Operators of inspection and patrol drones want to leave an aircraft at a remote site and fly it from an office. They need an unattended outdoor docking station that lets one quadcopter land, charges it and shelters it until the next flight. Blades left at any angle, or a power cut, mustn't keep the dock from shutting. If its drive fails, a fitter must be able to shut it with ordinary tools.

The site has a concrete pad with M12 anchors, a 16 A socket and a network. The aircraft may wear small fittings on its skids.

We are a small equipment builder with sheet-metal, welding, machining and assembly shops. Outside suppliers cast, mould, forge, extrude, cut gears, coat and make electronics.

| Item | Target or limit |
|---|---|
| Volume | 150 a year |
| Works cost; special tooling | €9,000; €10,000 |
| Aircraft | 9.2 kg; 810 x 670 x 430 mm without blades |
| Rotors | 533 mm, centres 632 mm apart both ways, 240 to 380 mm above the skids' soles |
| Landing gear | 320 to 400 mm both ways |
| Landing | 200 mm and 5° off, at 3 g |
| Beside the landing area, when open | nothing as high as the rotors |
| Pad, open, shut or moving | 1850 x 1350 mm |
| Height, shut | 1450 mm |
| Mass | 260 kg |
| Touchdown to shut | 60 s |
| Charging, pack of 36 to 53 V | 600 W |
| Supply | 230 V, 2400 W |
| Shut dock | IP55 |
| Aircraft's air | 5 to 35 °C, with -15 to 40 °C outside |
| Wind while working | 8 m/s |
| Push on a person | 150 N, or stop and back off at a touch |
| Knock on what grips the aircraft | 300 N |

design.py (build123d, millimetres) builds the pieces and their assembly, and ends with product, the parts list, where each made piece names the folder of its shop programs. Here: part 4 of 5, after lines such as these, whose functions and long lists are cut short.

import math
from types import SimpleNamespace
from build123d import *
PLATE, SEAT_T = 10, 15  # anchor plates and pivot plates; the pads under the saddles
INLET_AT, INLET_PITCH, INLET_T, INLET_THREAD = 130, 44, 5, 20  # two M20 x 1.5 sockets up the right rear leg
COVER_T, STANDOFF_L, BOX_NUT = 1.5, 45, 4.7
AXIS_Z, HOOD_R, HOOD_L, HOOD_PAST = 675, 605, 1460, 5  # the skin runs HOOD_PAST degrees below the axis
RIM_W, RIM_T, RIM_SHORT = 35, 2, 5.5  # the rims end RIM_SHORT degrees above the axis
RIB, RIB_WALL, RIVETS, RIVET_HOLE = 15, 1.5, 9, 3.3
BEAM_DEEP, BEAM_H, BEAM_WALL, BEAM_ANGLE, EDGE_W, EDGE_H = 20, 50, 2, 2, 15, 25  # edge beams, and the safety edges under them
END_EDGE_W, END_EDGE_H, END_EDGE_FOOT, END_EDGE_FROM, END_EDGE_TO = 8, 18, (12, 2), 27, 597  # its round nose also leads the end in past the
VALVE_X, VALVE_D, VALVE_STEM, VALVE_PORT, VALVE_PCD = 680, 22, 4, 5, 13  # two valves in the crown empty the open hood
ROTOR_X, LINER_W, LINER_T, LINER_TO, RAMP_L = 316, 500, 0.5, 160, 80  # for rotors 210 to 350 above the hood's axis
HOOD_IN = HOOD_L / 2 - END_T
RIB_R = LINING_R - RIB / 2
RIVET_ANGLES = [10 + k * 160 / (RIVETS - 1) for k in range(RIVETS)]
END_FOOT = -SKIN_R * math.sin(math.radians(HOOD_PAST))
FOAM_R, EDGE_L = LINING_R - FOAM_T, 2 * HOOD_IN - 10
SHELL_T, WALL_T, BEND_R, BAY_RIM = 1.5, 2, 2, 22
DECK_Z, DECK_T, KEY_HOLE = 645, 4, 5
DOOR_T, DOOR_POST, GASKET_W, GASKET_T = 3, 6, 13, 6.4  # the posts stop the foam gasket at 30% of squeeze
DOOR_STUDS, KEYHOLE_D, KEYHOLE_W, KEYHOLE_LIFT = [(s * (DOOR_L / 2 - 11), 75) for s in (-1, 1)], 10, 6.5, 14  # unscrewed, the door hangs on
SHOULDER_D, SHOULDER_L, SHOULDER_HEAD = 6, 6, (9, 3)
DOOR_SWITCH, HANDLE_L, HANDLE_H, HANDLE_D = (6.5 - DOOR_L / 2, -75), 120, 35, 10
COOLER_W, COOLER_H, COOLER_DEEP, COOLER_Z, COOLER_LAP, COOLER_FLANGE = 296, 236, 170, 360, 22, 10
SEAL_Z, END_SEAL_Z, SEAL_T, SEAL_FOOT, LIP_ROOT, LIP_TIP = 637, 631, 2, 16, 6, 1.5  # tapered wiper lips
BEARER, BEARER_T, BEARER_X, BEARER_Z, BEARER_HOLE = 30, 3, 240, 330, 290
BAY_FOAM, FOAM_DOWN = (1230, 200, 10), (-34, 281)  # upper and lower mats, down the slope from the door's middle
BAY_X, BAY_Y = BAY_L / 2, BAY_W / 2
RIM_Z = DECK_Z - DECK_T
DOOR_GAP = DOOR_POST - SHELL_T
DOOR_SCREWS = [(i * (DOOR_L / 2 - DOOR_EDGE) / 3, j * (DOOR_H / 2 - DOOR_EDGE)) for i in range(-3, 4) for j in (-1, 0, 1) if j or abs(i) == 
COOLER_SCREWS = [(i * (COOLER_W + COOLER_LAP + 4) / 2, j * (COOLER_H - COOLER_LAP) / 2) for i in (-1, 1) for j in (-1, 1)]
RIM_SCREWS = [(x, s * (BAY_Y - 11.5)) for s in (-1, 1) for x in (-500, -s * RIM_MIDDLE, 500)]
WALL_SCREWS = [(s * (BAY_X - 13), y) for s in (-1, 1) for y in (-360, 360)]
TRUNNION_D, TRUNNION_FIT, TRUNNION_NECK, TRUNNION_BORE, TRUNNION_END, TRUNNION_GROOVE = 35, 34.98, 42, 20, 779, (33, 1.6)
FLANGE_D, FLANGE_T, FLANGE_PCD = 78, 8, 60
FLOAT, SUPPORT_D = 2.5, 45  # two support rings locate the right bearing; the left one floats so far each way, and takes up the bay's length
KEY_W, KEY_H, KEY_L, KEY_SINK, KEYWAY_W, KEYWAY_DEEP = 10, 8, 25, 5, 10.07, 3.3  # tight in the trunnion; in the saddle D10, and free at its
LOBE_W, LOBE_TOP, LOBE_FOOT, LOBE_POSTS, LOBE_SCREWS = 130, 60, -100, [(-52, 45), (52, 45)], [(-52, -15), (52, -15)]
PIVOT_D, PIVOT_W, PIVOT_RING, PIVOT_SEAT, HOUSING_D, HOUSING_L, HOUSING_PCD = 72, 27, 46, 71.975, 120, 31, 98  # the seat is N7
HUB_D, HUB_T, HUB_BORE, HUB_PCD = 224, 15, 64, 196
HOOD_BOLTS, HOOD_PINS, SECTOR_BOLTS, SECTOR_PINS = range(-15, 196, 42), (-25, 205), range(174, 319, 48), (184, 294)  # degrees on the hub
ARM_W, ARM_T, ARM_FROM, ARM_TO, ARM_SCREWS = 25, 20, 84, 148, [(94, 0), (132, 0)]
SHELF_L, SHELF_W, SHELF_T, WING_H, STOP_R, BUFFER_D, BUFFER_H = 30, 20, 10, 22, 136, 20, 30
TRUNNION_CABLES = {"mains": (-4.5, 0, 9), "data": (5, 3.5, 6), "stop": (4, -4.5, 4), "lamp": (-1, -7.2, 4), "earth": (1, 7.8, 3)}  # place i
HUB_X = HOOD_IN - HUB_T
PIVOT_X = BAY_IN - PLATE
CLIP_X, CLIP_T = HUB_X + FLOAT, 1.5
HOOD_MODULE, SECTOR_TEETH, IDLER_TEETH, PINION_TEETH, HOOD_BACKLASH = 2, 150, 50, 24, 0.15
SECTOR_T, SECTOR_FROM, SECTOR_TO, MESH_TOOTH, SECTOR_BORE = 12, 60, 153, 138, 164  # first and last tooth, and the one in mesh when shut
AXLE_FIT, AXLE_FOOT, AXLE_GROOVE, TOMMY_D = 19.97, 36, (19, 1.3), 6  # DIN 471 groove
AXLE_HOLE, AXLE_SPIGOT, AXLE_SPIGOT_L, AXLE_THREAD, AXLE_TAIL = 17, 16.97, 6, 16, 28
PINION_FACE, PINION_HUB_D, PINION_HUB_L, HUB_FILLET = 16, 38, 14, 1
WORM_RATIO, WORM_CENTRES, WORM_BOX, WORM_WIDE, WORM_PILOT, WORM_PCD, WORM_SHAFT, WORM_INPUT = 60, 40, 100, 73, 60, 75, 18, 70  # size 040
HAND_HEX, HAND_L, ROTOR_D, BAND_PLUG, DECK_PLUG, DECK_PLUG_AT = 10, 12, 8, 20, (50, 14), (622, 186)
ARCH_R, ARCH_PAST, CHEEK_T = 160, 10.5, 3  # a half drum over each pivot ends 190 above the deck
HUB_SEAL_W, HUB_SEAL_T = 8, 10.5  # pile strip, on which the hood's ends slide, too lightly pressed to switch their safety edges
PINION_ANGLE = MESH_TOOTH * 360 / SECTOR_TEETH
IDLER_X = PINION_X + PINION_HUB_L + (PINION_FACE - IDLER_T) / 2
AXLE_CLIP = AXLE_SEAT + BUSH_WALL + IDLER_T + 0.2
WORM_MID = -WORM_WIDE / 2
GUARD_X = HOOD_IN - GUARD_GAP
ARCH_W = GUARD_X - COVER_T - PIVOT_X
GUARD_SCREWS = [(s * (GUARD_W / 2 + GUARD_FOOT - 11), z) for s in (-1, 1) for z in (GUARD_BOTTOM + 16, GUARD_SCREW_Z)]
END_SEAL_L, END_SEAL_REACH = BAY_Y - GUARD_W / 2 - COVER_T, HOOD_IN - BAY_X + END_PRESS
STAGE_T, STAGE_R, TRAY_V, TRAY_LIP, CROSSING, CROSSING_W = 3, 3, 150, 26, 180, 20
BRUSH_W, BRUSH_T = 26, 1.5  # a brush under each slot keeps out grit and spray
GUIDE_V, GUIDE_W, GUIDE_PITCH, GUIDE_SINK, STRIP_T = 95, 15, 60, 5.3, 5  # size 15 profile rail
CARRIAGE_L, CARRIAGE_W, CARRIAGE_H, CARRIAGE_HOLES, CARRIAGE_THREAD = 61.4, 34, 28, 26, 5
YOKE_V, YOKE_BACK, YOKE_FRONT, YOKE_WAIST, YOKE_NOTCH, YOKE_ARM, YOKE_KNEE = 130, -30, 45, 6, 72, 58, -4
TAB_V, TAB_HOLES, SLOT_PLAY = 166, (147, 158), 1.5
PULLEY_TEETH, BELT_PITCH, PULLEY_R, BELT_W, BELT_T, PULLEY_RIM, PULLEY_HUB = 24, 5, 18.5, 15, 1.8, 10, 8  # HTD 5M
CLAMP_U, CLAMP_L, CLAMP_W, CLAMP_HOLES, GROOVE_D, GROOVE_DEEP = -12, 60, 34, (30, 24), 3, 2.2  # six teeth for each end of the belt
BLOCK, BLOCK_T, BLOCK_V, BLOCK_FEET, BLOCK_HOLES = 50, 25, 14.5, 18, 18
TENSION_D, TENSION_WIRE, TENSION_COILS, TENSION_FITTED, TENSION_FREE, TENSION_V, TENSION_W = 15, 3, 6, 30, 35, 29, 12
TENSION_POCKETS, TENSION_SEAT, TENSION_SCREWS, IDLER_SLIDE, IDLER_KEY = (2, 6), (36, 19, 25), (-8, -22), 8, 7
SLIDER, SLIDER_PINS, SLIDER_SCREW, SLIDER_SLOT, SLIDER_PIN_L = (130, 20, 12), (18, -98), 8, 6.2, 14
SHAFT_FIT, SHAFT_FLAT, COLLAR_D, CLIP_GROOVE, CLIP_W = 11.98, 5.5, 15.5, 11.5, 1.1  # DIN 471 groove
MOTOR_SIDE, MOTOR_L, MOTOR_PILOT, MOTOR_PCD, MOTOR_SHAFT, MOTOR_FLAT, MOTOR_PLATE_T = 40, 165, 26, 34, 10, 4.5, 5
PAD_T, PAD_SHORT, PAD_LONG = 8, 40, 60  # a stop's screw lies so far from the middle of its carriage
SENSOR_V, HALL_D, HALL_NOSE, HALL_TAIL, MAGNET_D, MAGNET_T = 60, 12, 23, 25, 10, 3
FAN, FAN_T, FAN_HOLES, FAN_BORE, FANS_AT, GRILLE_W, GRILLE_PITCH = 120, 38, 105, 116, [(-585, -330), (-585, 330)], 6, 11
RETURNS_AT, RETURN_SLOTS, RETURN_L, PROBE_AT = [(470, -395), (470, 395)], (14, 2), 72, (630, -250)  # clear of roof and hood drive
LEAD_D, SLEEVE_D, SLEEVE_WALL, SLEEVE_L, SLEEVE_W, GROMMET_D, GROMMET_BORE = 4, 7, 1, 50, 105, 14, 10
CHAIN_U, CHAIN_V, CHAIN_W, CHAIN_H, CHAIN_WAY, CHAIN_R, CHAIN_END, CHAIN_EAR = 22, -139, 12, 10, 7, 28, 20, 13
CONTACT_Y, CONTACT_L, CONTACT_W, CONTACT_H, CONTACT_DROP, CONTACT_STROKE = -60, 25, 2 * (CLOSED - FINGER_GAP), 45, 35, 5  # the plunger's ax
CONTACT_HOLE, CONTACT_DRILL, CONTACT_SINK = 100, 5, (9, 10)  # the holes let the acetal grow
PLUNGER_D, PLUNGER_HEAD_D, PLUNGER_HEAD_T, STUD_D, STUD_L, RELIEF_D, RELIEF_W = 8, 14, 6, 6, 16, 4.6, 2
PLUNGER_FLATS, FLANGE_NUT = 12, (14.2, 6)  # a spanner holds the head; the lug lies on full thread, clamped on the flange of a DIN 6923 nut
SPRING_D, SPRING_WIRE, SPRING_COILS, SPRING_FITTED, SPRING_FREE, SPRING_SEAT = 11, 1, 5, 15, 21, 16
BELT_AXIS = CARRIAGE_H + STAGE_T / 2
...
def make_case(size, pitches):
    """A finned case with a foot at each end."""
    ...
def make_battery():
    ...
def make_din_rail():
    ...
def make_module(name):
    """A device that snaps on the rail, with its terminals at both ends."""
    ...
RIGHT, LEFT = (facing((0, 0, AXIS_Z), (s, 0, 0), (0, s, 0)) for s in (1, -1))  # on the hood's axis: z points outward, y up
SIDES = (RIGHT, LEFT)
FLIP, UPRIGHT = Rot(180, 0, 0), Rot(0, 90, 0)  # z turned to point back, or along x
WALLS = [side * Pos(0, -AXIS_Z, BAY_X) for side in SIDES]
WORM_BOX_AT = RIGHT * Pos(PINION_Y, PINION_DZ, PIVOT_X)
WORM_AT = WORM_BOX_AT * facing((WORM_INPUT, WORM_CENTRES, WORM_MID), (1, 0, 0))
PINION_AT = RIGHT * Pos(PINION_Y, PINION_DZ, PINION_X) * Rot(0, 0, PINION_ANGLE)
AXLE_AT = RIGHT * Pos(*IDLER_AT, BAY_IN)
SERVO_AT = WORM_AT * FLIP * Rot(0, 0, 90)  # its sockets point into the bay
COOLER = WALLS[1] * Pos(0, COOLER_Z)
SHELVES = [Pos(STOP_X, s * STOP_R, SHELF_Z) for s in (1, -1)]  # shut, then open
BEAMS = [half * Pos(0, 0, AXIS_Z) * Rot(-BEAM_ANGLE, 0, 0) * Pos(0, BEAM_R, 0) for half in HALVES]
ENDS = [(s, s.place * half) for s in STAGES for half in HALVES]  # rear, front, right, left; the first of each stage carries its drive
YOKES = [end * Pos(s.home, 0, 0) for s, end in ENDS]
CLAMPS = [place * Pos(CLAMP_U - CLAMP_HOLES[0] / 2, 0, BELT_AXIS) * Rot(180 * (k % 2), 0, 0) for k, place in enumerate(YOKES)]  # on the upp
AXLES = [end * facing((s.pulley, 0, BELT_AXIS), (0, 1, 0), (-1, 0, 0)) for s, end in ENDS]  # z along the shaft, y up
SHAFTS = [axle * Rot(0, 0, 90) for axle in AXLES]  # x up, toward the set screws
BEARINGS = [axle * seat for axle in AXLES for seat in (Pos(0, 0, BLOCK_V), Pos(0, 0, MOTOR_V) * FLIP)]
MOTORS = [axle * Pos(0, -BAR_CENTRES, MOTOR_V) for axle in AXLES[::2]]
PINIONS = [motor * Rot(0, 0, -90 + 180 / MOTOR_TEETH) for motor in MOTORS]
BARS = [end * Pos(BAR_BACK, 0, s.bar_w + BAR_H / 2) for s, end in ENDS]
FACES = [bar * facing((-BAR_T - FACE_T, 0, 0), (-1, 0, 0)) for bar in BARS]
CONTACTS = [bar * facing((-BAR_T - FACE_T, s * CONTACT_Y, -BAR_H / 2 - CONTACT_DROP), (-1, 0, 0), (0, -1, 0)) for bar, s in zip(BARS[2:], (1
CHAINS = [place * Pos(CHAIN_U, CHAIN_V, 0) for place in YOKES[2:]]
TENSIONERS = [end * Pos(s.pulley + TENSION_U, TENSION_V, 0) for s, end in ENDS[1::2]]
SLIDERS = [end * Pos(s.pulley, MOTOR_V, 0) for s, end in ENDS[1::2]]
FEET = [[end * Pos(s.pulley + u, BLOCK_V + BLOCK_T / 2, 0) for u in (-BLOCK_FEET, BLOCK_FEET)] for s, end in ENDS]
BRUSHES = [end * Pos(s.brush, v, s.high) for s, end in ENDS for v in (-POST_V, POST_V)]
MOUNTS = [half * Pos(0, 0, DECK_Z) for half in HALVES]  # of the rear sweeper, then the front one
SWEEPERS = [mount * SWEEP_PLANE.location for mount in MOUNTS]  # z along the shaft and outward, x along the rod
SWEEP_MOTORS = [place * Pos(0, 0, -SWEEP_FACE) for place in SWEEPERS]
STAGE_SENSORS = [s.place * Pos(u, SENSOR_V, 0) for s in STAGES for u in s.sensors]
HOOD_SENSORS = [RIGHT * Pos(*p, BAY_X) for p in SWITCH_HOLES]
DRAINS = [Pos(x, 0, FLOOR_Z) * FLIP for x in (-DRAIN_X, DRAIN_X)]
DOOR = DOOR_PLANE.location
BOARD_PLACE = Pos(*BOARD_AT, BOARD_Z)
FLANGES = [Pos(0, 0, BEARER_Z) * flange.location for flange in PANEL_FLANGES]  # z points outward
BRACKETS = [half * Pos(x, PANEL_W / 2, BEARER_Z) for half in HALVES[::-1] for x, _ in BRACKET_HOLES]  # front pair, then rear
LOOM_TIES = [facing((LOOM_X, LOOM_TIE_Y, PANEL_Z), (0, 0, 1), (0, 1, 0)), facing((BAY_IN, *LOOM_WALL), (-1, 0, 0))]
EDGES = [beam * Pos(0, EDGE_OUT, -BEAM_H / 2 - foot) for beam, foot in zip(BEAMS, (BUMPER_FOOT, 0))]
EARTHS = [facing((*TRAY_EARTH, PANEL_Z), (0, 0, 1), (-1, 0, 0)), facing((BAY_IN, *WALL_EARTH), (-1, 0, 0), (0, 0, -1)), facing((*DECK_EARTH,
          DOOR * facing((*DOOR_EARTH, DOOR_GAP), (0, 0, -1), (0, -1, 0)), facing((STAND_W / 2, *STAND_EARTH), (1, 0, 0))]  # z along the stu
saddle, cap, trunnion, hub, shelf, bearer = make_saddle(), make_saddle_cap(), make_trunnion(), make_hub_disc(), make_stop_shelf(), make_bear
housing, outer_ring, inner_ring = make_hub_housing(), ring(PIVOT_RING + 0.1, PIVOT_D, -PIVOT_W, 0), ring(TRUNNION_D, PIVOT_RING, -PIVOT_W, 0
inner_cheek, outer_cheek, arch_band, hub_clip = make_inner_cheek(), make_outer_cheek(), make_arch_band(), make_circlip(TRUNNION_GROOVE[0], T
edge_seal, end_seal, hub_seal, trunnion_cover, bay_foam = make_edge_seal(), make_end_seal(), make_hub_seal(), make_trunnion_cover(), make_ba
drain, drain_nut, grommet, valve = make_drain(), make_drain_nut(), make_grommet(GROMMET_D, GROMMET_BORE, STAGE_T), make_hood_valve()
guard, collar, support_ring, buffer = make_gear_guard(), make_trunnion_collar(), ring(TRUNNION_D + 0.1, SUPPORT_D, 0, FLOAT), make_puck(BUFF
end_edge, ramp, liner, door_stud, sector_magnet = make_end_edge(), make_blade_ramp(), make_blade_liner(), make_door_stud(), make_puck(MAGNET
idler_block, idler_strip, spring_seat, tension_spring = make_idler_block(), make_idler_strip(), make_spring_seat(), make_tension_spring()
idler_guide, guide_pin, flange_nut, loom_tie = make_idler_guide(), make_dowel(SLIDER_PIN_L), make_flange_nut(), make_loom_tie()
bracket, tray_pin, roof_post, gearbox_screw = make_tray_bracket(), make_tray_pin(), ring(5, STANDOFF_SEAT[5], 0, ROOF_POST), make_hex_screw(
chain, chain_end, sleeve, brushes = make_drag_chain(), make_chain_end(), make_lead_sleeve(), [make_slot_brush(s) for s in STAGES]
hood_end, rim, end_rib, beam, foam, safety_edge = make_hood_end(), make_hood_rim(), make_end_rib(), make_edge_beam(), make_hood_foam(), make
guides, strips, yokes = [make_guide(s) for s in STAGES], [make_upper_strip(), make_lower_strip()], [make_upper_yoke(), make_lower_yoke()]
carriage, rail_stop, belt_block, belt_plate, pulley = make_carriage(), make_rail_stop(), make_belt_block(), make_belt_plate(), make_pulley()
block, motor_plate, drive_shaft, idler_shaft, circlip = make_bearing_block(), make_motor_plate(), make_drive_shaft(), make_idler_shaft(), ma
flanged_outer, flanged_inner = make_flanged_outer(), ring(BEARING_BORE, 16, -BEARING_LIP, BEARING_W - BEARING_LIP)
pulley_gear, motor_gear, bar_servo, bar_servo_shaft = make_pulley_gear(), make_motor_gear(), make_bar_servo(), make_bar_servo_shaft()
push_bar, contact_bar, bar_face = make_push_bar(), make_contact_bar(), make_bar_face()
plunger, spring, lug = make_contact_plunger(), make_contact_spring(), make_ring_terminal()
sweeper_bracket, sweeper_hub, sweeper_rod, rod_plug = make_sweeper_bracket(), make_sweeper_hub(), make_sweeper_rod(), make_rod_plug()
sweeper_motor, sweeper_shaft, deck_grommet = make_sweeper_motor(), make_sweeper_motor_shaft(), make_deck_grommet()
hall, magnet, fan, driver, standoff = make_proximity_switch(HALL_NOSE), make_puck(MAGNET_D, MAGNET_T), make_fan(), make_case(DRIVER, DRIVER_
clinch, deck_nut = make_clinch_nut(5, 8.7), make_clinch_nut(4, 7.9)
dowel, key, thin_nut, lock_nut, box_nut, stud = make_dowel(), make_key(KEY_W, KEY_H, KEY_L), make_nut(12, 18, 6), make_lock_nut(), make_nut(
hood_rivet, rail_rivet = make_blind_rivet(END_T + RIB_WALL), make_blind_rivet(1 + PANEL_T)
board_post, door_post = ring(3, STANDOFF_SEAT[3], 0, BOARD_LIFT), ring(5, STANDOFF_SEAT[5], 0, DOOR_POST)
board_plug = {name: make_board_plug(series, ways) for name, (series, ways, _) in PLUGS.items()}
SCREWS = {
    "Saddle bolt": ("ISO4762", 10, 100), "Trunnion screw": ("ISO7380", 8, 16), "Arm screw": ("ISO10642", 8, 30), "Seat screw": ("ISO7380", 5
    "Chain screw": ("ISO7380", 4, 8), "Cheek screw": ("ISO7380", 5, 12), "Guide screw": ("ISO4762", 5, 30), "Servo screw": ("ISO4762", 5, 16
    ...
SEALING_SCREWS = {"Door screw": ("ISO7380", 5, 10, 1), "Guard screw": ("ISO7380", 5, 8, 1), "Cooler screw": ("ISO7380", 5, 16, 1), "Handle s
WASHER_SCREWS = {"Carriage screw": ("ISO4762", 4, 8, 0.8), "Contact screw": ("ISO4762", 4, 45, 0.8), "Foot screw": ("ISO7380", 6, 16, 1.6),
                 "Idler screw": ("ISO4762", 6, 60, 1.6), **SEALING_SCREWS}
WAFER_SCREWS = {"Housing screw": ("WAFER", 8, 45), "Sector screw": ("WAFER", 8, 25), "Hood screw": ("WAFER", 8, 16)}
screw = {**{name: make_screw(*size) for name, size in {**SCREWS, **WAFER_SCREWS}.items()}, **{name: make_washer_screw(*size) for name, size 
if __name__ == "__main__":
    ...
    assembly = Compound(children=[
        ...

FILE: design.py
        Location() * make_bay_shell(),  # Bay shell-1
        WALLS[0] * make_drive_wall(),  # Drive wall-1
        WALLS[1] * make_cooler_wall(),  # Cooler wall-1
        RIGHT * Pos(0, 0, PIVOT_X) * make_drive_plate(),  # Drive plate-1
        LEFT * Pos(0, 0, PIVOT_X) * make_pivot_plate(),  # Pivot plate-1
        *[place * shelf for place in SHELVES],  # Stop shelf
        *[half * Pos(BEARER_X - BEARER / 2, 0, BEARER_Z) * Rot(0, 0, 90) * FLIP * bearer for half in HALVES],  # Bearer
        *[Pos(*p, BEARER_Z - BEARER_T) * FLIP * clinch for p in PANEL_SCREWS],  # Bearer nut
        *[Pos(*p, RIM_Z - SHELL_T) * FLIP * deck_nut for p in RIM_SCREWS],  # Rim nut
        *[Pos(*p, RIM_Z - WALL_T) * FLIP * deck_nut for p in WALL_SCREWS],  # Wall nut
        *[DOOR * Pos(*p, -SHELL_T) * door_post for p in DOOR_SCREWS + DOOR_STUDS],  # Door post
        *[DOOR * Pos(*p, DOOR_GAP) * door_stud for p in DOOR_STUDS],  # Door stud
        *[wall * Pos(*p, -WALL_T) * FLIP * clinch for wall in WALLS for p in GUARD_SCREWS],  # Guard nut
        *[COOLER * Pos(*p, -WALL_T) * FLIP * clinch for p in COOLER_SCREWS],  # Cooler nut
        *[half * DOOR * Pos(0, -down, -SHELL_T) * FLIP * bay_foam for half, down in ((HALVES[1], FOAM_DOWN[0]), (HALVES[1], FOAM_DOWN[1]), (HALVES[0], FOAM_DOWN[1]))],  # Bay foam
        DOOR * make_door_gasket(),  # Door gasket-1
        DOOR * Pos(0, 0, DOOR_GAP + DOOR_T) * make_service_door(),  # Service door-1
        *[DOOR * Pos(*p, DOOR_GAP + DOOR_T) * screw["Door screw"] for p in DOOR_SCREWS],  # Door screw
        DOOR * Pos(0, 0, DOOR_GAP + DOOR_T) * make_door_handle(),  # Door handle-1
        *[DOOR * Pos(*p, DOOR_GAP) * FLIP * screw["Handle screw"] for p in grid((HANDLE_L, 0))],  # Handle screw
        DOOR * Pos(*DOOR_SWITCH) * make_proximity_switch(4),  # Door switch-1
        DOOR * Pos(*DOOR_SWITCH, -SHELL_T) * FLIP * thin_nut,  # Door switch nut-1
        BAND_PLANE.location * make_grommet(BAND_PLUG, 0, SHELL_T),  # Band plug-1
        *[place * drain for place in DRAINS],  # Drain
        *[place * Pos(0, 0, -SHELL_T) * FLIP * drain_nut for place in DRAINS],  # Drain nut
        *[half * Pos(0, BAY_Y, SEAL_Z) * edge_seal for half in HALVES],  # Edge seal
        *[half * Pos(BAY_X, s * (BAY_Y - END_SEAL_L / 2), END_SEAL_Z) * Rot(0, 0, -90) * end_seal for half in HALVES for s in (-1, 1)],  # End seal
        COOLER * make_cooler(),  # Cooler-1
        *[COOLER * Pos(*p, COOLER_FLANGE) * screw["Cooler screw"] for p in COOLER_SCREWS],  # Cooler screw

        *[side * Pos(0, 0, PIVOT_X) * trunnion for side in SIDES],  # Trunnion
        *[side * Pos(*FLANGE_PIN, PIVOT_X - FLANGE_T) * dowel for side in SIDES],  # Trunnion dowel
        *[side * Pos(*p, PIVOT_X - FLANGE_T) * FLIP * screw["Trunnion screw"] for side in SIDES for p in FLANGE_HOLES],  # Trunnion screw
        *[side * Pos(0, 0, HUB_X) * housing for side in SIDES],  # Hub housing
        *[side * Pos(0, 0, HUB_X) * outer_ring for side in SIDES],  # Pivot bearing outer ring
        *[side * Pos(0, 0, HUB_X) * inner_ring for side in SIDES],  # Pivot bearing inner ring
        *[RIGHT * Pos(0, 0, z) * support_ring for z in (HUB_X - PIVOT_W - FLOAT, HUB_X)],  # Support ring
        *[side * Pos(0, 0, CLIP_X) * hub_clip for side in SIDES],  # Trunnion circlip

        *[side * Pos(0, 0, CLIP_X + CLIP_T) * collar for side in SIDES],  # Trunnion collar
        *[side * Pos(0, 0, HUB_X) * hub for side in SIDES],  # Hub disc
        *[side * Pos(*p, HUB_X - 9) * dowel for side in SIDES for p in HOUSING_PINS],  # Housing dowel
        *[side * Pos(*polar(HUB_PCD / 2, a), HOOD_L / 2) * FLIP * dowel for side in SIDES for a in HOOD_PINS],  # Hood dowel
        *[side * Pos(*p, HUB_X - HOUSING_L) * FLIP * screw["Housing screw"] for side in SIDES for p in HOUSING_HOLES],  # Housing screw
        RIGHT * Pos(0, 0, HUB_X - SECTOR_T) * make_sector_gear(),  # Sector gear-1
        *[RIGHT * Pos(*polar(HUB_PCD / 2, a), HUB_X - 9) * dowel for a in SECTOR_PINS],  # Sector dowel
        *[RIGHT * Pos(*polar(HUB_PCD / 2, a), HUB_X - SECTOR_T) * FLIP * screw["Sector screw"] for a in SECTOR_BOLTS],  # Sector screw
        RIGHT * Pos(0, 0, HUB_X - SECTOR_T) * make_stop_arm(),  # Stop arm-1
        *[RIGHT * Pos(*p, HUB_X) * screw["Arm screw"] for p in ARM_SCREWS],  # Arm screw
        *[RIGHT * Pos(*p, HUB_X - SECTOR_T) * sector_magnet for p in MAGNET_HOLES],  # Sector magnet
        *[place * buffer for place in SHELVES],  # Hood buffer
        *[place * Pos(0, 0, -SHELF_T) * FLIP * screw["Shelf screw"] for place in SHELVES],  # Shelf screw
        *[place * hall for place in STAGE_SENSORS + HOOD_SENSORS],  # Hall switch
        *[place * Pos(0, 0, -t) * FLIP * thin_nut for place, t in zip(STAGE_SENSORS + HOOD_SENSORS, [STAGE_T] * 4 + [WALL_T + PLATE] * 2)],  # Hall nut
        WORM_BOX_AT * make_worm_housing(),  # Worm gearbox-1
        WORM_BOX_AT * Rot(0, 0, PINION_ANGLE) * make_worm_wheel(),  # Worm wheel-1
        WORM_AT * make_worm(),  # Worm-1
        SERVO_AT * make_hood_servo(),  # Hood servo-1
        WORM_AT * FLIP * make_hood_servo_shaft(),  # Hood servo shaft-1
        SERVO_AT * make_hood_servo_rotor(),  # Hood servo rotor-1
        *[WORM_AT * Pos(*p, 8) * screw["Servo screw"] for p in SERVO_HOLES],  # Servo screw
        *[WORM_BOX_AT * Pos(*p, PLATE + WALL_T) * gearbox_screw for p in WORM_HOLES],  # Gearbox screw
        PINION_AT * make_hood_pinion(),  # Hood pinion-1
        PINION_AT * Pos(WORM_SHAFT / 2 + 2.5 + 8, 0, PINION_HUB_L / 2) * UPRIGHT * screw["Pinion grub"],  # Pinion grub-1
        AXLE_AT * make_idler_axle(),  # Idler axle-1
        AXLE_AT * Pos(0, 0, -PLATE) * FLIP * Rot(0, 0, 30) * make_nut(AXLE_THREAD, 24, 14.8),  # Axle nut-1
        RIGHT * Pos(*IDLER_AT, IDLER_X) * Rot(0, 0, PINION_ANGLE + 180 / IDLER_TEETH) * make_hood_idler(),  # Hood idler-1
        RIGHT * Pos(*IDLER_AT, IDLER_X) * FLIP * make_idler_bush(),  # Idler bush-1
        AXLE_AT * Pos(0, 0, AXLE_CLIP) * make_circlip(AXLE_GROOVE[0], 24, 1.2),  # Axle circlip-1
        *[wall * guard for wall in WALLS],  # Gear guard
        *[side * Pos(0, 0, GUARD_X) * hub_seal for side in SIDES],  # Hub seal
        *[wall * Pos(*p, COVER_T) * screw["Guard screw"] for wall in WALLS for p in GUARD_SCREWS],  # Guard screw
        *[side * Pos(0, 0, PIVOT_X - CHEEK_T) * inner_cheek for side in SIDES],  # Inner cheek
        *[side * Pos(0, 0, PIVOT_X + ARCH_W / 2) * arch_band for side in SIDES],  # Arch band
        *[side * Pos(0, 0, GUARD_X - COVER_T) * outer_cheek for side in SIDES],  # Outer cheek
        *[side * Pos(*p, PIVOT_X - CHEEK_T) * FLIP * screw["Cheek screw"] for side in SIDES for p in LOBE_SCREWS],  # Cheek screw
        RIGHT * Pos(0, 0, TRUNNION_END) * make_bore_plug(TRUNNION_CABLES.values()),  # Cable seal-1
        LEFT * Pos(0, 0, TRUNNION_END) * make_bore_plug(),  # Trunnion plug-1

        RIGHT * make_hood_skin(),  # Hood skin-1
        *[side * Pos(0, 0, HOOD_IN) * hood_end for side in SIDES],  # Hood end
        *[side * Pos(0, 0, (HOOD_L - RIM_W) / 2) * rim for side in SIDES],  # Hood rim
        *[side * Pos(0, 0, HOOD_IN - RIB / 2) * end_rib for side in SIDES],  # End rib
        RIGHT * make_middle_rib(),  # Middle rib-1
        *[place * Pos(-HOOD_IN, 0, 0) * beam for place in BEAMS],  # Edge beam
        *[place * safety_edge for place in EDGES],  # Safety edge
        *[side * Pos(s * (END_EDGE_FROM + END_EDGE_TO) / 2, END_FOOT, HOOD_L / 2) * end_edge for side in SIDES for s in (-1, 1)],  # End safety edge
        BEAMS[0] * Pos(0, -BEAM_DEEP / 2, -BEAM_H / 2) * make_blade_bumper(),  # Blade bumper-1
        *[BEAMS[0] * Pos(s * ROTOR_X, -BEAM_DEEP / 2, BEAM_H / 2) * ramp for s in (-1, 1)],  # Blade ramp
        *[RIGHT * Pos(0, 0, s * ROTOR_X) * liner for s in (-1, 1)],  # Blade liner
        *[RIGHT * seat.location * valve for seat in VALVE_SEATS],  # Hood valve
        *[side * Pos(0, 0, s * (HOOD_IN - RIB / 2) / 2) * foam for side in SIDES for s in (-1, 1)],  # Hood foam
        *[side * Pos(*polar(RIB_R, a), HOOD_L / 2) * hood_rivet for side in SIDES for a in RIVET_ANGLES],  # Hood rivet
        *[side * Pos(*polar(HUB_PCD / 2, a), HOOD_L / 2) * screw["Hood screw"] for side in SIDES for a in HOOD_BOLTS],  # Hood screw

        Pos(0, 0, DECK_Z) * make_deck(),  # Deck-1
        *[Pos(*p, DECK_Z) * screw["Deck screw"] for p in DECK_SCREWS],  # Deck screw
        Pos(*DECK_PLUG_AT, DECK_Z) * make_deck_plug(),  # Deck plug-1
        *[place * brushes[0] for place in BRUSHES[:4]],  # Upper brush
        *[place * brushes[1] for place in BRUSHES[4:]],  # Lower brush
        UPPER.place * make_upper_tray(),  # Upper tray-1
        LOWER.place * make_lower_tray(),  # Lower tray-1
        *[Pos(*p, RIM_Z - STAGE_T) * FLIP * deck_nut for p in LIP_SCREWS],  # Lip nut
        *[UPPER.place * Pos(0, v, 0) * guides[0] for v in (-GUIDE_V, GUIDE_V)],  # Upper rail
        *[LOWER.place * Pos(0, v, 0) * guides[1] for v in (-GUIDE_V, GUIDE_V)],  # Lower rail
        *[UPPER.place * Pos(0, v, -STAGE_T) * strips[0] for v in (-GUIDE_V, GUIDE_V)],  # Upper strip
        *[LOWER.place * Pos(0, v, -STAGE_T) * strips[1] for v in (-GUIDE_V, GUIDE_V)],  # Lower strip
        *[s.place * Pos(u, v, GUIDE_W - GUIDE_SINK) * screw["Rail screw"] for s in STAGES for v in (-GUIDE_V, GUIDE_V) for u in s.screws],  # Rail screw
        *[end * Pos(u, v, GUIDE_W) * Rot(0, 0, 180 * ((u < s.home) == (s.pad == PAD_SHORT))) * rail_stop for s, end in ENDS for v in (-GUIDE_V, GUIDE_V) for u in s.pads],  # Rail stop
        *[end * Pos(u, v, GUIDE_W + PAD_T) * screw["Stop screw"] for s, end in ENDS for v in (-GUIDE_V, GUIDE_V) for u in s.pads],  # Stop screw
        *[place * Pos(0, v, 0) * carriage for place in YOKES[:2] for v in (-GUIDE_V, GUIDE_V)],  # Upper carriage
        *[place * Pos(0, v, 0) * carriage for place in YOKES[2:] for v in (-GUIDE_V, GUIDE_V)],  # Lower carriage
        *[place * yokes[0] for place in YOKES[:2]],  # Upper yoke
        *[place * yokes[1] for place in YOKES[2:]],  # Lower yoke
        *[place * Pos(SLEEVE_U, -POST_V, SLEEVE_W) * sleeve for place in YOKES[2:]],  # Lead sleeve
        *[place * chain for place in CHAINS],  # Drag chain
        *[place * chain_end for place in CHAINS],  # Chain end
        *[place * Pos(LOWER.travel / 2 + u, CHAIN_EAR, -STAGE_T) * FLIP * screw["Chain screw"] for place in CHAINS for u in CHAIN_SCREWS],  # Chain screw
        *[place * CHAIN_POST.location * Pos(u, 0) * screw["Chain screw"] for place in YOKES[2:] for u in CHAIN_SCREWS],  # Chain screw
        *[end * Pos(*GROMMET_AT) * grommet for _, end in ENDS[2:]],  # Grommet
        *[place * Pos(*p, CARRIAGE_H + STAGE_T) * screw["Carriage screw"] for place in YOKES for v in (-GUIDE_V, GUIDE_V) for p in grid((CARRIAGE_HOLES, CARRIAGE_HOLES), (0, v))],  # Carriage screw
        *[place * Pos(CLAMP_U, SENSOR_V, CARRIAGE_H - MAGNET_T) * magnet for place in YOKES[::2]],  # Yoke magnet
        *[place * Pos(0, 0, STAGE_T / 2) * belt_block for place in CLAMPS],  # Belt block
        *[place * Pos(0, 0, PULLEY_R + BELT_T) * belt_plate for place in CLAMPS],  # Belt plate
        *[place * Pos(*p, -STAGE_T / 2) * FLIP * screw["Block screw"] for place in CLAMPS for p in grid(CLAMP_HOLES)[2:]],  # Block screw
        *[place * Pos(*p, PULLEY_R + BELT_T + STAGE_T) * screw["Clamp screw"] for place in CLAMPS for p in grid(CLAMP_HOLES)],  # Clamp screw
        UPPER.place * Pos(0, 0, BELT_AXIS) * make_belt(UPPER),  # Upper belt-1
        LOWER.place * Pos(0, 0, BELT_AXIS) * make_belt(LOWER),  # Lower belt-1
        *[axle * Pos(0, 0, BLOCK_V) * block for axle in AXLES[::2]],  # Bearing block
        *[axle * Pos(0, 0, BLOCK_V) * idler_block for axle in AXLES[1::2]],  # Idler block
        *[place * Pos(0, 0, -STAGE_T) * FLIP * screw["Foot screw"] for feet in FEET[::2] for place in feet],  # Foot screw
        *[place * Pos(0, 0, BLOCK) * screw["Idler screw"] for feet in FEET[1::2] for place in feet],  # Idler screw
        *[feet[0] * Pos(BLOCK_FEET, 0, -STAGE_T) * idler_strip for feet in FEET[1::2]],  # Idler strip
        *[place * idler_guide for place in SLIDERS],  # Idler guide
        *[place * Pos(u, SLIDER[1] / 2, -STAGE_T) * guide_pin for place in SLIDERS for u in SLIDER_PINS],  # Guide dowel
        *[place * facing((u, SLIDER[1], w), (0, 1, 0)) * screw["Guide screw"] for place in SLIDERS for u, w in SLIDER_HOLES],  # Guide screw
        *[place * spring_seat for place in TENSIONERS],  # Spring seat
        *[place * Pos(u, 0, -STAGE_T) * FLIP * screw["Seat screw"] for place in TENSIONERS for u in TENSION_SCREWS],  # Seat screw
        *[place * Pos(0, 0, TENSION_W) * UPRIGHT * tension_spring for place in TENSIONERS],  # Tension spring
        *[place * flanged_outer for place in BEARINGS],  # Pulley bearing outer ring
        *[place * flanged_inner for place in BEARINGS],  # Pulley bearing inner ring
        *[place * drive_shaft for place in SHAFTS[::2]],  # Drive shaft
        *[place * idler_shaft for place in SHAFTS[1::2]],  # Idler shaft
        *[place * Pos(0, 0, CLIP_V) * circlip for place in SHAFTS],  # Circlip
        *[place * pulley for place in SHAFTS],  # Pulley
        *[place * Pos(0, 0, GEAR_V) * pulley_gear for place in SHAFTS[::2]],  # Pulley gear
        *[place * Pos(0, 0, GEAR_V - MOTOR_V) * motor_gear for place in PINIONS],  # Motor gear
        *[place * Pos(SHAFT_FLAT + 6, 0, sum(PULLEY_FLAT) / 2) * UPRIGHT * screw["Set screw"] for place in SHAFTS],  # Set screw
        *[place * Pos(SHAFT_FLAT + 6, 0, sum(GEAR_FLAT) / 2) * UPRIGHT * screw["Set screw"] for place in SHAFTS[::2]],  # Set screw
        *[place * Pos(MOTOR_FLAT + 6, 0, sum(GEAR_FLAT) / 2 - MOTOR_V) * UPRIGHT * screw["Set screw"] for place in PINIONS],  # Set screw
        *[axle * Pos(0, 0, MOTOR_V) * motor_plate for axle in AXLES[::2]],  # Motor plate
        *[axle * Pos(u, 0, MOTOR_V + MOTOR_PLATE_T) * screw["Plate screw"] for axle in AXLES[::2] for u in (-BLOCK_HOLES, BLOCK_HOLES)],  # Plate screw
        *[place * bar_servo for place in MOTORS],  # Bar servo
        *[place * bar_servo_shaft for place in PINIONS],  # Bar servo shaft
        *[place * Pos(*p, MOTOR_PLATE_T) * screw["Motor screw"] for place in MOTORS for p in MOTOR_HOLES],  # Motor screw
        *[place * push_bar for place in BARS[:2]],  # Push bar
        *[place * contact_bar for place in BARS[2:]],  # Contact bar
        *[place * bar_face for place in FACES],  # Bar face
        *[place * Pos(STAGE_T, s * v, 0) * UPRIGHT * screw["Bar screw"] for place in BARS for s in (-1, 1) for v in TAB_HOLES],  # Bar screw
        *[place * screw["Face screw"] for place in FACES],  # Face screw
        CONTACTS[0] * make_contact_block(),  # Contact block-1
        CONTACTS[1] * make_left_contact_block(),  # Left contact block-1
        *[place * facing((x, CONTACT_DROP - CONTACT_H + CONTACT_SINK[1], z), (0, -1, 0)) * screw["Contact screw"] for place, s in zip(CONTACTS, (1, -1)) for x, z in contact_screws(s)],  # Contact screw
        *[place * Pos(0, 0, PLUNGER_Z) * plunger for place in CONTACTS],  # Contact plunger
        *[place * Pos(0, 0, -SPRING_SEAT) * spring for place in CONTACTS],  # Contact spring
        *[place * Pos(0, 0, -CONTACT_L) * FLIP * flange_nut for place in CONTACTS],  # Flange nut
        *[place * Pos(0, 0, -CONTACT_L - FLANGE_NUT[1]) * FLIP * lug for place in CONTACTS],  # Ring terminal
        *[place * Pos(0, 0, -CONTACT_L - FLANGE_NUT[1] - 1) * FLIP * lock_nut for place in CONTACTS],  # Lock nut
        *[Pos(*at, RIM_Z) * FLIP * fan for at in FANS_AT],  # Fan
        *[Pos(*p, DECK_Z) * screw["Fan screw"] for p in FAN_SCREWS],  # Fan screw
        Pos(*PROBE_AT, DECK_Z) * hall,  # Air probe-1
        Pos(*PROBE_AT, RIM_Z) * FLIP * thin_nut,  # Probe nut-1

        *[place * Pos(*p, -DECK_T) * stud for place in MOUNTS for p in MOUNT_STUDS],  # Sweeper stud
        *[place * sweeper_bracket for place in MOUNTS],  # Sweeper bracket
        *[place * Pos(*p, MOUNT_T) * lock_nut for place in MOUNTS for p in MOUNT_STUDS],  # Sweeper nut
        *[place * Pos(*SWEEP_DROP) * deck_grommet for place in MOUNTS],  # Deck grommet
        *[place * sweeper_motor for place in SWEEP_MOTORS],  # Sweeper motor
        *[place * sweeper_shaft for place in SWEEP_MOTORS],  # Sweeper motor shaft
        *[place * Pos(*p, MOUNT_T) * screw["Sweeper screw, thread lock"] for place in SWEEP_MOTORS for p in SWEEP_HOLES],  # Sweeper screw, thread lock
        *[place * sweeper_hub for place in SWEEPERS],  # Sweeper hub
        *[place * ROD_HUB_HEEL.location * screw["Sweeper grub"] for place in SWEEPERS],  # Sweeper grub
        *[place * sweeper_rod for place in SWEEPERS],  # Sweeper rod
        *[place * Pos(ROD_TO, 0, 0) * UPRIGHT * rod_plug for place in SWEEPERS],  # Rod plug

        Pos(0, 0, BEARER_Z) * make_electrical_tray(),  # Electrical tray-1
        *[Pos(*p, BEARER_Z) * FLIP * clinch for p in STRAP_SCREWS],  # Tray nut
        *[FLANGES[1] * Pos(*p, -PANEL_T) * FLIP * clinch for p in BRACKET_HOLES],  # Tray nut
        *[FLANGES[0] * Pos(*p, -PANEL_T) * tray_pin for p in BRACKET_HOLES],  # Tray pin
        *[flange * Pos(*p, -PANEL_T) * roof_post for flange in FLANGES for p in ROOF_HOLES],  # Roof post
        *[place * bracket for place in BRACKETS],  # Tray bracket
        *[place * Pos(0, BEARER_HOLE - PANEL_W / 2, PANEL_T) * screw["Tray screw"] for place in BRACKETS],  # Tray screw
        *[Pos(*p, PANEL_Z + SHELL_T) * screw["Tray screw"] for p in STRAP_SCREWS],  # Tray screw
        Location() * make_drip_roof(),  # Drip roof-1
        *[flange * Pos(*p, ROOF_POST - PANEL_T + COVER_T) * screw["Tray screw"] for flange in FLANGES for p in ROOF_HOLES],  # Tray screw
        *[FLANGES[1] * Pos(*p, PANEL_T) * screw["Tray screw"] for p in BRACKET_HOLES],  # Tray screw
        *[place * Pos(0, 0, -t) * stud for place, t in zip(EARTHS, (PANEL_T, WALL_T, DECK_T, DOOR_T))],  # Earth stud
        *[place * lug for place in EARTHS],  # Ring terminal
        *[place * Pos(0, 0, 1) * lock_nut for place in EARTHS],  # Lock nut
        Pos(*MAINS_TIE, PANEL_Z) * Rot(0, 0, 90) * make_cable_tie(MAINS_D, PANEL_T),  # Mains tie-1
        *[place * loom_tie for place in LOOM_TIES],  # Loom tie
        Pos(0, DIN_Y, PANEL_Z) * make_din_rail(),  # DIN rail-1
        *[Pos(x, DIN_Y, PANEL_Z + 1) * rail_rivet for x in DIN_RIVETS],  # Rail rivet
        Pos(MODULES["terminals"][0], DIN_Y, PANEL_Z) * make_module("terminals"),  # Mains terminals-1
        Pos(MODULES["breaker"][0], DIN_Y, PANEL_Z) * make_module("breaker"),  # Breaker-1
        Pos(MODULES["surge"][0], DIN_Y, PANEL_Z) * make_module("surge"),  # Surge protector-1
        Pos(MODULES["control"][0], DIN_Y, PANEL_Z) * make_module("control"),  # Control supply-1
        Pos(MODULES["fuses"][0], DIN_Y, PANEL_Z) * make_module("fuses"),  # Charge fuses-1

        Pos(MODULES["edges"][0], DIN_Y, PANEL_Z) * make_module("edges"),  # Edge receiver-1
        Pos(MODULES["safety"][0], DIN_Y, PANEL_Z) * make_module("safety"),  # Safety relay-1
        Pos(MODULES["cooler"][0], DIN_Y, PANEL_Z) * make_module("cooler"),  # Cooler relay-1
        Pos(MODULES["battery"][0], DIN_Y, PANEL_Z) * make_module("battery"),  # Battery switch-1
        Pos(MODULES["meter"][0], DIN_Y, PANEL_Z) * make_module("meter"),  # Charge meter-1
        Pos(MODULES["sweepers"][0], DIN_Y, PANEL_Z) * make_module("sweepers"),  # Sweeper terminals-1
        *[Pos(MODULES[name][0], DIN_Y, PANEL_Z) * make_module(name) for name in ("drives A", "drives B", "charge")],  # Contactor
        Pos(*SUPPLY_AT, PANEL_Z) * make_case(SUPPLY, SUPPLY_HOLES),  # Drive supply-1
        Pos(*CHARGER_AT, PANEL_Z) * make_case(CHARGER, CHARGER_HOLES),  # Charger-1
        Pos(*COMPUTER_AT, PANEL_Z) * make_case(COMPUTER, COMPUTER_HOLES),  # Computer-1
        *[Pos(*at, PANEL_Z) * driver for at in DRIVERS_AT],  # Servo driver
        *[Pos(*p, BEARER_Z) * FLIP * deck_nut for p in CASE_SCREWS],  # Case nut
        *[Pos(*p, PANEL_Z + CASE_FOOT_T) * screw["Case screw"] for p in CASE_SCREWS],  # Case screw
        Pos(*BATTERY_AT, PANEL_Z) * make_battery(),  # Backup battery-1
        Pos(*BATTERY_AT, PANEL_Z) * make_battery_strap(),  # Battery strap-1
        *[Pos(*p, BEARER_Z) * board_post for p in BOARD_POSTS],  # Board post
        BOARD_PLACE * make_interlock_board(),  # Interlock board-1
        *[BOARD_PLACE * Pos(*p, BOARD[2]) * screw["Board screw"] for p in BOARD_HOLES],  # Board screw
        *[BOARD_PLACE * Pos(*p, BOARD[2]) * board_plug["Supply plug"] for p in PLUGS["Supply plug"][2]],  # Supply plug
        *[BOARD_PLACE * Pos(*p, BOARD[2]) * board_plug["Stop plug"] for p in PLUGS["Stop plug"][2]],  # Stop plug
        *[BOARD_PLACE * Pos(*p, BOARD[2]) * board_plug["Power plug"] for p in PLUGS["Power plug"][2]],  # Power plug
        *[BOARD_PLACE * Pos(*p, BOARD[2]) * board_plug["Signal plug"] for p in PLUGS["Signal plug"][2]],  # Signal plug
        *[BOARD_PLACE * Pos(*p, BOARD[2]) * board_plug["Bus plug"] for p in PLUGS["Bus plug"][2]],  # Bus plug
    ])

    def copies(name, count, first=1):
        return [f"{name}-{k}" for k in range(first, first + count)]

    def share(name, each, k):
        """The copies that belong to the k-th side, stage or bar."""
        return copies(name, each, k * each + 1)

    def made(name, material, finish, **more):
        return {name: {"folder": name.lower().replace(" ", "_"), "material": material, "finish": finish, **more}}

    def bought(what, material, finish, grams, *threads, **more):
        return {"bought": what, "material": material, "finish": finish, "grams": grams, **({"threads": list(threads)} if threads else {}), **more}

    def thread(d, start, end, pitch=None, male=False):
        return {"male": male, "d": d, "pitch": pitch or PITCH[d], "from": list(start), "to": list(end)}

    def way(place, vector=(0, 0, 1)):
        return [round(v, 5) for v in (place * Pos(*vector)).position - place.position]

    def spot(place, point=(0, 0, 0)):
        return [round(v, 3) for v in (place * Pos(*point)).position]

    def put(names, towards=(0, 0, 1), travel=60):
        return {"put": [names] if isinstance(names, str) else names, "from": list(towards), "travel": travel}

    def brought(names, *moves):
        return {"put": [names] if isinstance(names, str) else names, "path": [list(move) for move in moves]}

    def group(name, steps, towards, travel):
        return [{"group": name, "steps": steps}, put("@" + name, towards, travel)]

    def joined(kind, names, others):
        names, others = ([n] if isinstance(n, str) else n for n in (names, others))
        return [[names[k % len(names)], others[k % len(others)], kind] for k in range(max(len(names), len(others)))]

    STEEL, GALVANISED, SHEET_ALU, BAR_ALU, STAINLESS = "mild steel S235", "galvanised steel DX51D", "aluminium 5052-H32", "aluminium 6061-T6", "stainless steel 304"
    BLACK, DARK, WHITE = "#1c1c1e paint", "#2c2e33 paint", "white paint"
    MADE = [
        (STEEL, BLACK, ["Side rail", "Cross rail", "Long brace", "Short brace", "Leg", "Inlet leg", "Cable rail", "Top rail", "Anchor plate", "Pivot pad", "Inlet plate",
                        "Drive plate", "Pivot plate", "Stop shelf", "Bearer"]),
        ("steel DC01", BLACK, ["Bay shell", "Drive wall", "Cooler wall", "Side box", "Pivot cover"]),
        (SHEET_ALU, BLACK, ["Service door", "Trunnion cover", "Gear guard", "Inner cheek", "Outer cheek", "Arch band"]),
        (GALVANISED, "zinc steel", ["Battery strap"]),
        (STEEL, "zinc steel", ["Upper strip", "Lower strip", "Idler strip", "Stop arm", "Lead sleeve"]),
        ("structural steel S355", "zinc steel", ["Upper yoke", "Lower yoke"]),
        ("steel C45", "zinc steel", ["Sector gear", "Hood idler", "Hood pinion", "Pulley gear", "Motor gear"]),
        (STAINLESS, "stainless steel", ["Trunnion", "Idler axle", "Belt plate", "Drive shaft", "Idler shaft", "Contact spring", "Tension spring"]),
        (SHEET_ALU, WHITE, ["Hood skin"]),
        (SHEET_ALU, DARK, ["Hood end", "Hood rim"]),
        (SHEET_ALU, "grey paint", ["Deck"]),
        (SHEET_ALU, "aluminium", ["Upper tray", "Lower tray", "Motor plate", "Electrical tray", "Tray bracket", "Drip roof", "Sweeper bracket"]),
        ("aluminium 6063-T6", "aluminium", ["End rib", "Middle rib", "Edge beam", "Sweeper rod"]),
        (BAR_ALU, "aluminium", ["Push bar", "Contact bar", "Belt block", "Bearing block", "Idler block", "Idler guide", "Spring seat", "Rail stop", "Hub housing", "Sweeper hub"]),
        (BAR_ALU, "black anodised aluminium", ["Saddle", "Saddle cap", "Hub disc", "Trunnion collar"]),
        ("acetal (POM)", "black plastic", ["Bar face", "Contact block", "Left contact block"]),
        ("copper", "gold", ["Contact plunger"]),
        ("rubber EPDM", "black rubber", ["Edge seal", "End seal", "Blade bumper", "Blade ramp"]),
        ("PET", "black plastic", ["Blade liner"]),
        ("foam", "black foam", ["Door gasket"]),  # closed-cell EPDM
        ("foam", "dark grey foam", ["Hood foam", "Bay foam"]),
        ("FR4", "green", ["Interlock board"])]
    PIVOT = "double-row angular contact ball bearing 3207-2RS, stainless, 35 x 72 x 27, 30 kN"
    WORM = "worm gearbox size 040, 60:1, 36 N m, sealed, with torque limiter set to 45 N m, keyed output shaft 18 and a second worm end"
    HOOD_SERVO = "brushless servo gear motor 48 V 200 W, 3000 rpm, with 4:1 planetary gearbox, spring brake 0.5 N m, encoder and hexagon for hand winding"
    BAR_SERVO = "brushless servo gear motor 48 V 100 W, 3000 rpm, with 10:1 planetary gearbox and encoder"
    SWEEP_MOTOR = "brushless worm gear motor 24 V 15 W, 10 rpm, 3.5 N m, 58 x 40, self-locking, with absolute output encoder, built-in RS-485 driver and moulded-on lead, IP67"
    FLANGED = "flanged ball bearing F6901-2RS C3, stainless, 12 x 24 x 6"
    CHAIN = f"drag chain {CHAIN_WAY} x {CHAIN_WAY}, bend radius {CHAIN_R}, for a stroke of {LOWER.travel}, with both end pieces"
    guide_name = lambda s: f"profile rail 15, stainless, {2 * s.guide} long, with two standard carriages, 11.4 kN"
    belt_name = lambda s: f"timing belt round-tooth 5 mm, 15 wide, open, {4 * s.pulley + PULLEY_TEETH * BELT_PITCH} long"
    carriage_threads = [thread(4, (*p, CARRIAGE_H), (*p, CARRIAGE_H - CARRIAGE_THREAD)) for p in grid((CARRIAGE_HOLES, CARRIAGE_HOLES))]
    inlet_thread = thread(INLET_THREAD, (0, 0, 0), (0, 0, -9), 1.5, True)
    pieces = {
        **{name: entry for material, finish, names in MADE for n in names for name, entry in made(n, material, finish).items()},
        **{name: {"bought": f"{kind} {'' if kind == 'TAPPING' else 'M'}{d}x{length}", "material": "stainless steel A2", "finish": "stainless steel"} for name, (kind, d, length) in SCREWS.items()},
        **{name: bought(f"{'socket cap' if kind == 'ISO4762' else 'button head'} screw M{d} x {length} with captive {'sealing ' * (name in SEALING_SCREWS)}washer", "stainless steel A2", "stainless steel",
                        round(screw[name].volume * 0.0079, 1), thread(d, (0, 0, 0), (0, 0, washer - length), male=True)) for name, (kind, d, length, washer) in WASHER_SCREWS.items()},
        **{name: bought(f"ultra-low head socket screw M{d} x {length}", "stainless steel A2", "stainless steel", round(screw[name].volume * 0.0079, 1),
                        thread(d, (0, 0, 0), (0, 0, -length), male=True)) for name, (_, d, length) in WAFER_SCREWS.items()},
        **{name: {"bought": "CLINCH M5"} for name in ("Bearer nut", "Guard nut", "Cooler nut", "Tray nut")},
        **{name: {"bought": "CLINCH M4"} for name in ("Rim nut", "Wall nut", "Lip nut", "Case nut")},
        **{name: {"bought": "ISO2338 6x18"} for name in ("Saddle dowel", "Trunnion dowel", "Housing dowel", "Sector dowel", "Hood dowel")},
        **{name: {"bought": "ISO4035 M12x1", "material": "stainless steel A2"} for name in ("Hall nut", "Door switch nut", "Probe nut")},
        "Gearbox screw": {"bought": "ISO4017 M6x20", "material": "stainless steel A2", "finish": "stainless steel"},  # an open spanner reaches it behind idler and rail
        "Guide dowel": {"bought": f"ISO2338 6x{SLIDER_PIN_L}"},
        "Tray pin": bought("self-clinching pilot pin {} x {}, with tapered tip".format(*PANEL_PIN), "stainless steel A2", "stainless steel", 1.8),
        "Roof post": {"bought": f"STANDOFF M5x{ROOF_POST}"},
        "Flange nut": bought("hexagon flange nut DIN 6923 M6, plain flange, tinned", "brass", "tin", 3.4, thread(STUD_D, (0, 0, 0), (0, 0, FLANGE_NUT[1]))),
        "Axle nut": {"bought": f"ISO4032 M{AXLE_THREAD}", "material": "steel 8", "finish": "zinc steel"},
        **{name: {"bought": "ISO7040 M6", "material": "stainless steel A2", "finish": "stainless steel"} for name in ("Lock nut", "Sweeper nut")},
        "Box nut": {"bought": "ISO4032 M5", "material": "mild steel", "finish": BLACK},
        **{name: {"bought": f"STUD M{EARTH_STUD}x15"} for name in ("Earth stud", "Sweeper stud")},
        "Door post": {"bought": f"STANDOFF M5x{DOOR_POST}"},
        "Board post": {"bought": f"STANDOFF M3x{BOARD_LIFT}"},
        "Yoke magnet": {"bought": f"MAGNET {MAGNET_D}x{MAGNET_T}"},
        "Sector magnet": {"bought": f"MAGNET {MAGNET_D}x{SECTOR_T}"},
        "Tube plug": bought("tube end plug or cap, plug for tube 60 x 60 x 2-3", "polyethylene", "black plastic", 19),
        "Weld stud": bought(f"arc weld stud M{EARTH_STUD} x 10, copper-plated", "mild steel", "copper", 2.2, thread(EARTH_STUD, (0, 0, 0), (0, 0, 10), male=True)),
        "Mains inlet": bought("sealed mains panel inlet, 3 poles, 250 V 16 A, M20, with moulded-on lead, IP67 front and back", "PA6", "black plastic", 25, inlet_thread),
        "Data inlet": bought("sealed RJ45 panel socket, M20, with moulded-on lead, IP67 front and back", "PA6", "black plastic", 20, inlet_thread),
        "Trunnion key": bought(f"parallel key DIN 6885 A {KEY_W} x {KEY_H} x {KEY_L}", "stainless steel", "stainless steel", 14),
        "Stop button": bought("emergency stop button 22 mm, 40 mm head, twist release, IP66", "PA6", "red plastic", 28, thread(22, (0, 0, -13), (0, 0, -0.5), 1.5, True)),
        "Stop contacts": bought("sealed contact block with fixing ring for a 22 mm stop button, 2 NC, IP65", "PA6", "grey plastic", 32, thread(22, (0, 0, -COVER_T - 13), (0, 0, -COVER_T), 1.5)),
        "Warning lamp": bought("flashing signal lamp with buzzer 22 mm, 24 V 0.5 W, IP65", "PC", "orange plastic", 18, thread(22, (0, 0, -14), (0, 0, -0.5), 1.5, True)),
        "Lamp nut": bought("fixing ring M22 x 1.5", "PA6", "grey plastic", 3, thread(22, (0, 0, -6), (0, 0, 0), 1.5)),
        "Cover post": bought(f"male-female hexagon standoff M5 x {STANDOFF_L} + 8, 8 across flats", "stainless steel", "stainless steel", 19,
                             thread(5, (0, 0, 0), (0, 0, -8), male=True), thread(5, (0, 0, STANDOFF_L), (0, 0, STANDOFF_L - 12))),
        "Drain": bought("breather drain M12 x 1, IP66", "PA6", "black plastic", 4, thread(12, (0, 0, 0), (0, 0, -10), 1, True)),
        "Drain nut": bought("castellated lock nut M12 x 1 for a drain", "PA6", "black plastic", 1.2, thread(12, (0, 0, 0), (0, 0, 7), 1)),
        "Hood valve": bought(f"umbrella valve {VALVE_D}, opens at 1 mbar, snaps into a 4 mm hole in 1.5 mm sheet", "silicone", "white rubber", 0.6),
        "Rail grommet": bought("push-in membrane grommet for two cables, for a 25 mm hole in 2 mm sheet", "rubber EPDM", "black rubber", 4, flexible=True),
        "Grommet": bought("push-in grommet, bore 10, for a 14 mm hole in 3 mm sheet", "rubber EPDM", "black rubber", 1.1, flexible=True),
        "Band plug": bought("blind grommet for a 20 mm hole in 1.5 mm sheet", "rubber EPDM", "black rubber", 2.7, flexible=True),
        "Deck plug": bought("oval blind grommet for a slot 50 x 14 in 4 mm sheet", "rubber EPDM", "black rubber", 6, flexible=True),
        "Hub seal": bought(f"self-adhesive pile weatherstrip {HUB_SEAL_W} x {HUB_SEAL_T}, with centre fin", "polypropylene pile fabric", "black felt", 8),
        **{f"{level} brush": bought(f"self-adhesive double-row slot brush {BRUSH_W} wide, {s.travel + 5} long", "PA6", "black plastic", 12, flexible=True) for level, s in zip(("Upper", "Lower"), STAGES)},
        "Drag chain": bought(CHAIN, "PA6", "black plastic", 22, *[thread(4, (LOWER.travel / 2 + u, CHAIN_EAR, 0), (LOWER.travel / 2 + u, CHAIN_EAR, CHAIN_WAY)) for u in CHAIN_SCREWS]),
        "Chain end": bought(CHAIN, "PA6", "black plastic", 4, *[thread(4, *[(u, -YOKE_V - CHAIN_V - deep, CHAIN_TOP + CHAIN_EAR) for deep in (0, CHAIN_WAY)]) for u in CHAIN_SCREWS]),
        "Door stud": bought(f"low-head socket screw M5 x {DOOR_POST} with shoulder {SHOULDER_D} x {SHOULDER_L}", "stainless steel A2", "stainless steel", 3.5, thread(5, (0, 0, 0), (0, 0, -DOOR_POST), male=True)),
        "Door handle": bought(f"bow handle {HANDLE_L} x {HANDLE_D}, tapped M5", "aluminium", "black anodised aluminium", 37, *[thread(5, (*p, 0), (*p, 10)) for p in grid((HANDLE_L, 0))]),
        "Door switch": bought("inductive safety switch M12 x 1, flush, 24 V, two safe outputs, IP67", "brass", "nickel", 20, thread(12, (0, 0, 0), (0, 0, -HALL_TAIL), 1, True)),
        "Mains tie": bought("push-mount cable tie 3.6 wide, for a 4.8 mm hole in 2 mm sheet", "PA6", "black plastic", 0.3, flexible=True),
        "Loom tie": bought(f"cable tie 7.6 wide on a self-adhesive base {LOOM_BASE} x {LOOM_BASE}", "PA6", "black plastic", 2, flexible=True),
        "Safety edge": bought(f"pressure-sensitive safety edge {EDGE_W} x {EDGE_H}, {EDGE_L} long, with its own radio sender, IP65", "rubber EPDM", "black rubber", 330),
        "End safety edge": bought(f"pressure-sensitive safety edge {END_EDGE_W} x {END_EDGE_H}, {END_EDGE_TO - END_EDGE_FROM} long, switches at 20 N, in an aluminium angle carrier, with lead, IP65",
                                  "rubber EPDM", "black rubber", 100),
        "Cable seal": bought("split sealing insert for a 20 mm bore, five cables", "rubber EPDM", "black rubber", 3),
        "Trunnion plug": bought("blanking plug for a 20 mm bore", "rubber EPDM", "black rubber", 6),
        "Cooler": bought("recessed cabinet air conditioner 230 V, 500 W cooling, 800 W heater with thermostat and thermal fuse, input for a remote probe, flange gasket, IP55", "steel", DARK, 11000),
        "Air probe": bought("screw-in NTC air temperature probe M12 x 1, with lead, IP67", "brass", "nickel", 22, thread(12, (0, 0, 0), (0, 0, -HALL_TAIL), 1, True)),
        "Pivot bearing outer ring": bought(PIVOT, "stainless bearing steel", "bright steel", 300),
        "Pivot bearing inner ring": bought(PIVOT, "stainless bearing steel", "bright steel", 140),
        "Trunnion circlip": bought("shaft circlip DIN 471 35 x 1.5, groove 33 x 1.6", "stainless spring steel", "stainless steel", 4, flexible=True),
        "Support ring": bought(f"support ring DIN 988 SS {TRUNNION_D} x {SUPPORT_D} x {FLOAT}", "stainless spring steel", "stainless steel", 12),
        "Axle circlip": bought("shaft circlip DIN 471 20 x 1.2, groove 19 x 1.3", "stainless spring steel", "stainless steel", 1.3, flexible=True),
        "Idler bush": bought("flanged composite bush 20 x 23 x 16.5, flange 30", "mild steel strip with sintered bronze and PTFE lining", "tin-plated steel", 15.8),
        "Hood buffer": bought(f"polyurethane buffer {BUFFER_D} x {BUFFER_H}, 90 Shore A, tapped M6", "TPU", "black rubber", 16, thread(6, (0, 0, 0), (0, 0, 12))),
        "Hall switch": bought("Hall proximity switch M12 x 1, either pole, 24 V, NPN, IP67", "brass", "nickel", 22, thread(12, (0, 0, 0), (0, 0, -HALL_TAIL), 1, True)),
        "Worm gearbox": bought(WORM, "aluminium", "#3f6ea5 paint", 1400, *[thread(6, (*p, 0), (*p, -10)) for p in WORM_HOLES],
                               *[thread(5, (WORM_INPUT, WORM_CENTRES + y, WORM_MID + z), (WORM_INPUT - 11, WORM_CENTRES + y, WORM_MID + z)) for y, z in SERVO_HOLES]),
        "Worm wheel": bought(WORM, "bronze on a steel shaft", "bright steel", 1150),
        "Worm": bought(WORM, "hardened steel", "bright steel", 230),
        "Hood servo": bought(HOOD_SERVO, "aluminium", "black paint", 2190),
        "Hood servo shaft": bought(HOOD_SERVO, "steel", "bright steel", 70),
        "Hood servo rotor": bought(HOOD_SERVO, "steel", "bright steel", 90),
        "Hood rivet": bought("closed-end sealing blind rivet 3.2 x 10, dome, aluminium, grip 5 to 7", "aluminium AlMg3.5", "aluminium", 0.4, set=True),
        "Rail rivet": bought("blind rivet 3.2 x 8, dome, steel, grip 2.5 to 4.5", "mild steel", "zinc steel", 0.7, set=True),
        "Upper rail": bought(guide_name(UPPER), "stainless bearing steel", "ground steel", 1420),
        "Lower rail": bought(guide_name(LOWER), "stainless bearing steel", "ground steel", 1830),
        "Upper carriage": bought(guide_name(UPPER), "stainless bearing steel", "ground steel", 180, *carriage_threads),
        "Lower carriage": bought(guide_name(LOWER), "stainless bearing steel", "ground steel", 180, *carriage_threads),
        "Upper belt": bought(belt_name(UPPER), "rubber", "black rubber", 100, flexible=True),
        "Lower belt": bought(belt_name(LOWER), "rubber", "black rubber", 130, flexible=True),
        "Pulley": bought("timing pulley HTD 5M, 24 teeth, 15 mm belt, bore 12", "aluminium 6061", "aluminium", 59, thread(5, (6, 0, sum(PULLEY_FLAT) / 2), (13.5, 0, sum(PULLEY_FLAT) / 2))),
        "Pulley bearing outer ring": bought(FLANGED, "stainless bearing steel", "bright steel", 8),
        "Pulley bearing inner ring": bought(FLANGED, "stainless bearing steel", "bright steel", 4),
        "Circlip": bought("shaft circlip DIN 471 12 x 1, groove 11.5 x 1.1", "spring steel", "black steel", 0.5, flexible=True),
        "Bar servo": bought(BAR_SERVO, "aluminium", "black paint", 870, *[thread(4, (*p, 0), (*p, -8)) for p in MOTOR_HOLES]),
        "Bar servo shaft": bought(BAR_SERVO, "steel", "bright steel", 32),
        "Sweeper motor": bought(SWEEP_MOTOR, "aluminium", "black paint", 410, *[thread(4, (*p, 0), (*p, -SWEEP_THREAD)) for p in SWEEP_HOLES]),
        "Sweeper motor shaft": bought(SWEEP_MOTOR, "stainless steel", "stainless steel", 20),
        "Rod plug": bought(f"domed tube end plug for tube dia. {ROD_D} x {ROD_WALL}", "polyethylene", "black plastic", 0.7),
        "Deck grommet": bought(f"push-in membrane grommet for a {SWEEP_LEAD_D} mm lead, for a {GROMMET_D} mm hole in {DECK_T} mm sheet", "rubber EPDM", "black rubber", 1.3, flexible=True),
        "Sweeper terminals": bought("modular terminal block, four levels with three points each, 10 A", "PA6 V0", "grey plastic", 30),
        "Ring terminal": bought("ring terminal M6, 4 to 6 mm2", "tinned copper", "tin", 2),
        "Fan": bought(f"axial fan {FAN} x {FAN} x {FAN_T}, 24 V 7 W, 190 m3/h, 90 Pa, IP55", "PBT, glass-filled", "black plastic", 240),
        "DIN rail": bought(f"top-hat rail EN 60715, 35 x 7.5, {DIN_TO - DIN_FROM} long", "steel", "zinc steel", 150),
        "Mains terminals": bought("DIN rail terminal block, L, N and ten PE, 32 A", "PA6 V0", "grey plastic", 90),
        "Breaker": bought("DIN rail circuit breaker with residual-current trip (RCBO), the mains switch, 2 poles, 230 V 16 A, 30 mA, surge-proof to 3 kA", "PA6 V0", "white plastic", 200),
        "Surge protector": bought("DIN rail surge protector type 2, 275 V 20 kA, varistor L-N with thermal disconnector, spark gap N-PE", "PA6 V0", "orange plastic", 220),
        "Control supply": bought("DIN rail DC-DC power supply 48 V to 24 V, 120 W, short-circuit proof", "aluminium", "#2f5fa8 paint", 520),
        "Charge fuses": bought("DIN rail fuse holder, 2 poles, with fuses 25 A, 125 V DC", "PA6 V0", "white plastic", 130),
        "Edge receiver": bought("DIN rail radio receiver for two safety edge senders, with a safe output for each, 24 V 2 W", "PA6 V0", "yellow plastic", 140),
        "Safety relay": bought("DIN rail safety relay, two channels, with contactor monitoring and three safe contacts of 6 A, 24 V", "PA6 V0", "yellow plastic", 180),
        "Contactor": bought("DIN rail DC contactor, 2 poles, 125 V 40 A, with mirror contact, coil 24 V 4 W", "PA6 V0", "light grey plastic", 240),
        "Cooler relay": bought("modular contactor, 1 pole, 230 V 20 A, coil 24 V 2 W", "PA6 V0", "light grey plastic", 130),
        "Battery switch": bought("modular DC isolating switch, 1 pole, 60 V 32 A, lockable", "PA6 V0", "red plastic", 90),
        "Charge meter": bought("modular DC meter, 100 V and 30 A of either sign, RS-485", "PA6 V0", "white plastic", 120),
        "Drive supply": bought("enclosed power supply 48 V 600 W, 12.5 A, with battery charger, backup and mounting feet", "aluminium", "aluminium", 1100),
        "Charger": bought("enclosed battery charger 230 V to 52.8 V, 1000 W, with RS-485, reverse-polarity protection and thermal fuse", "aluminium", "black paint", 2000),
        "Computer": bought("fanless computer, 24 V 25 W", "aluminium", "dark grey paint", 900),
        "Servo driver": bought("brushless servo driver 48 V, 10 A, 20 A peak, RS-485, with brake output and two safe-direction inputs", "aluminium", "black paint", 280),
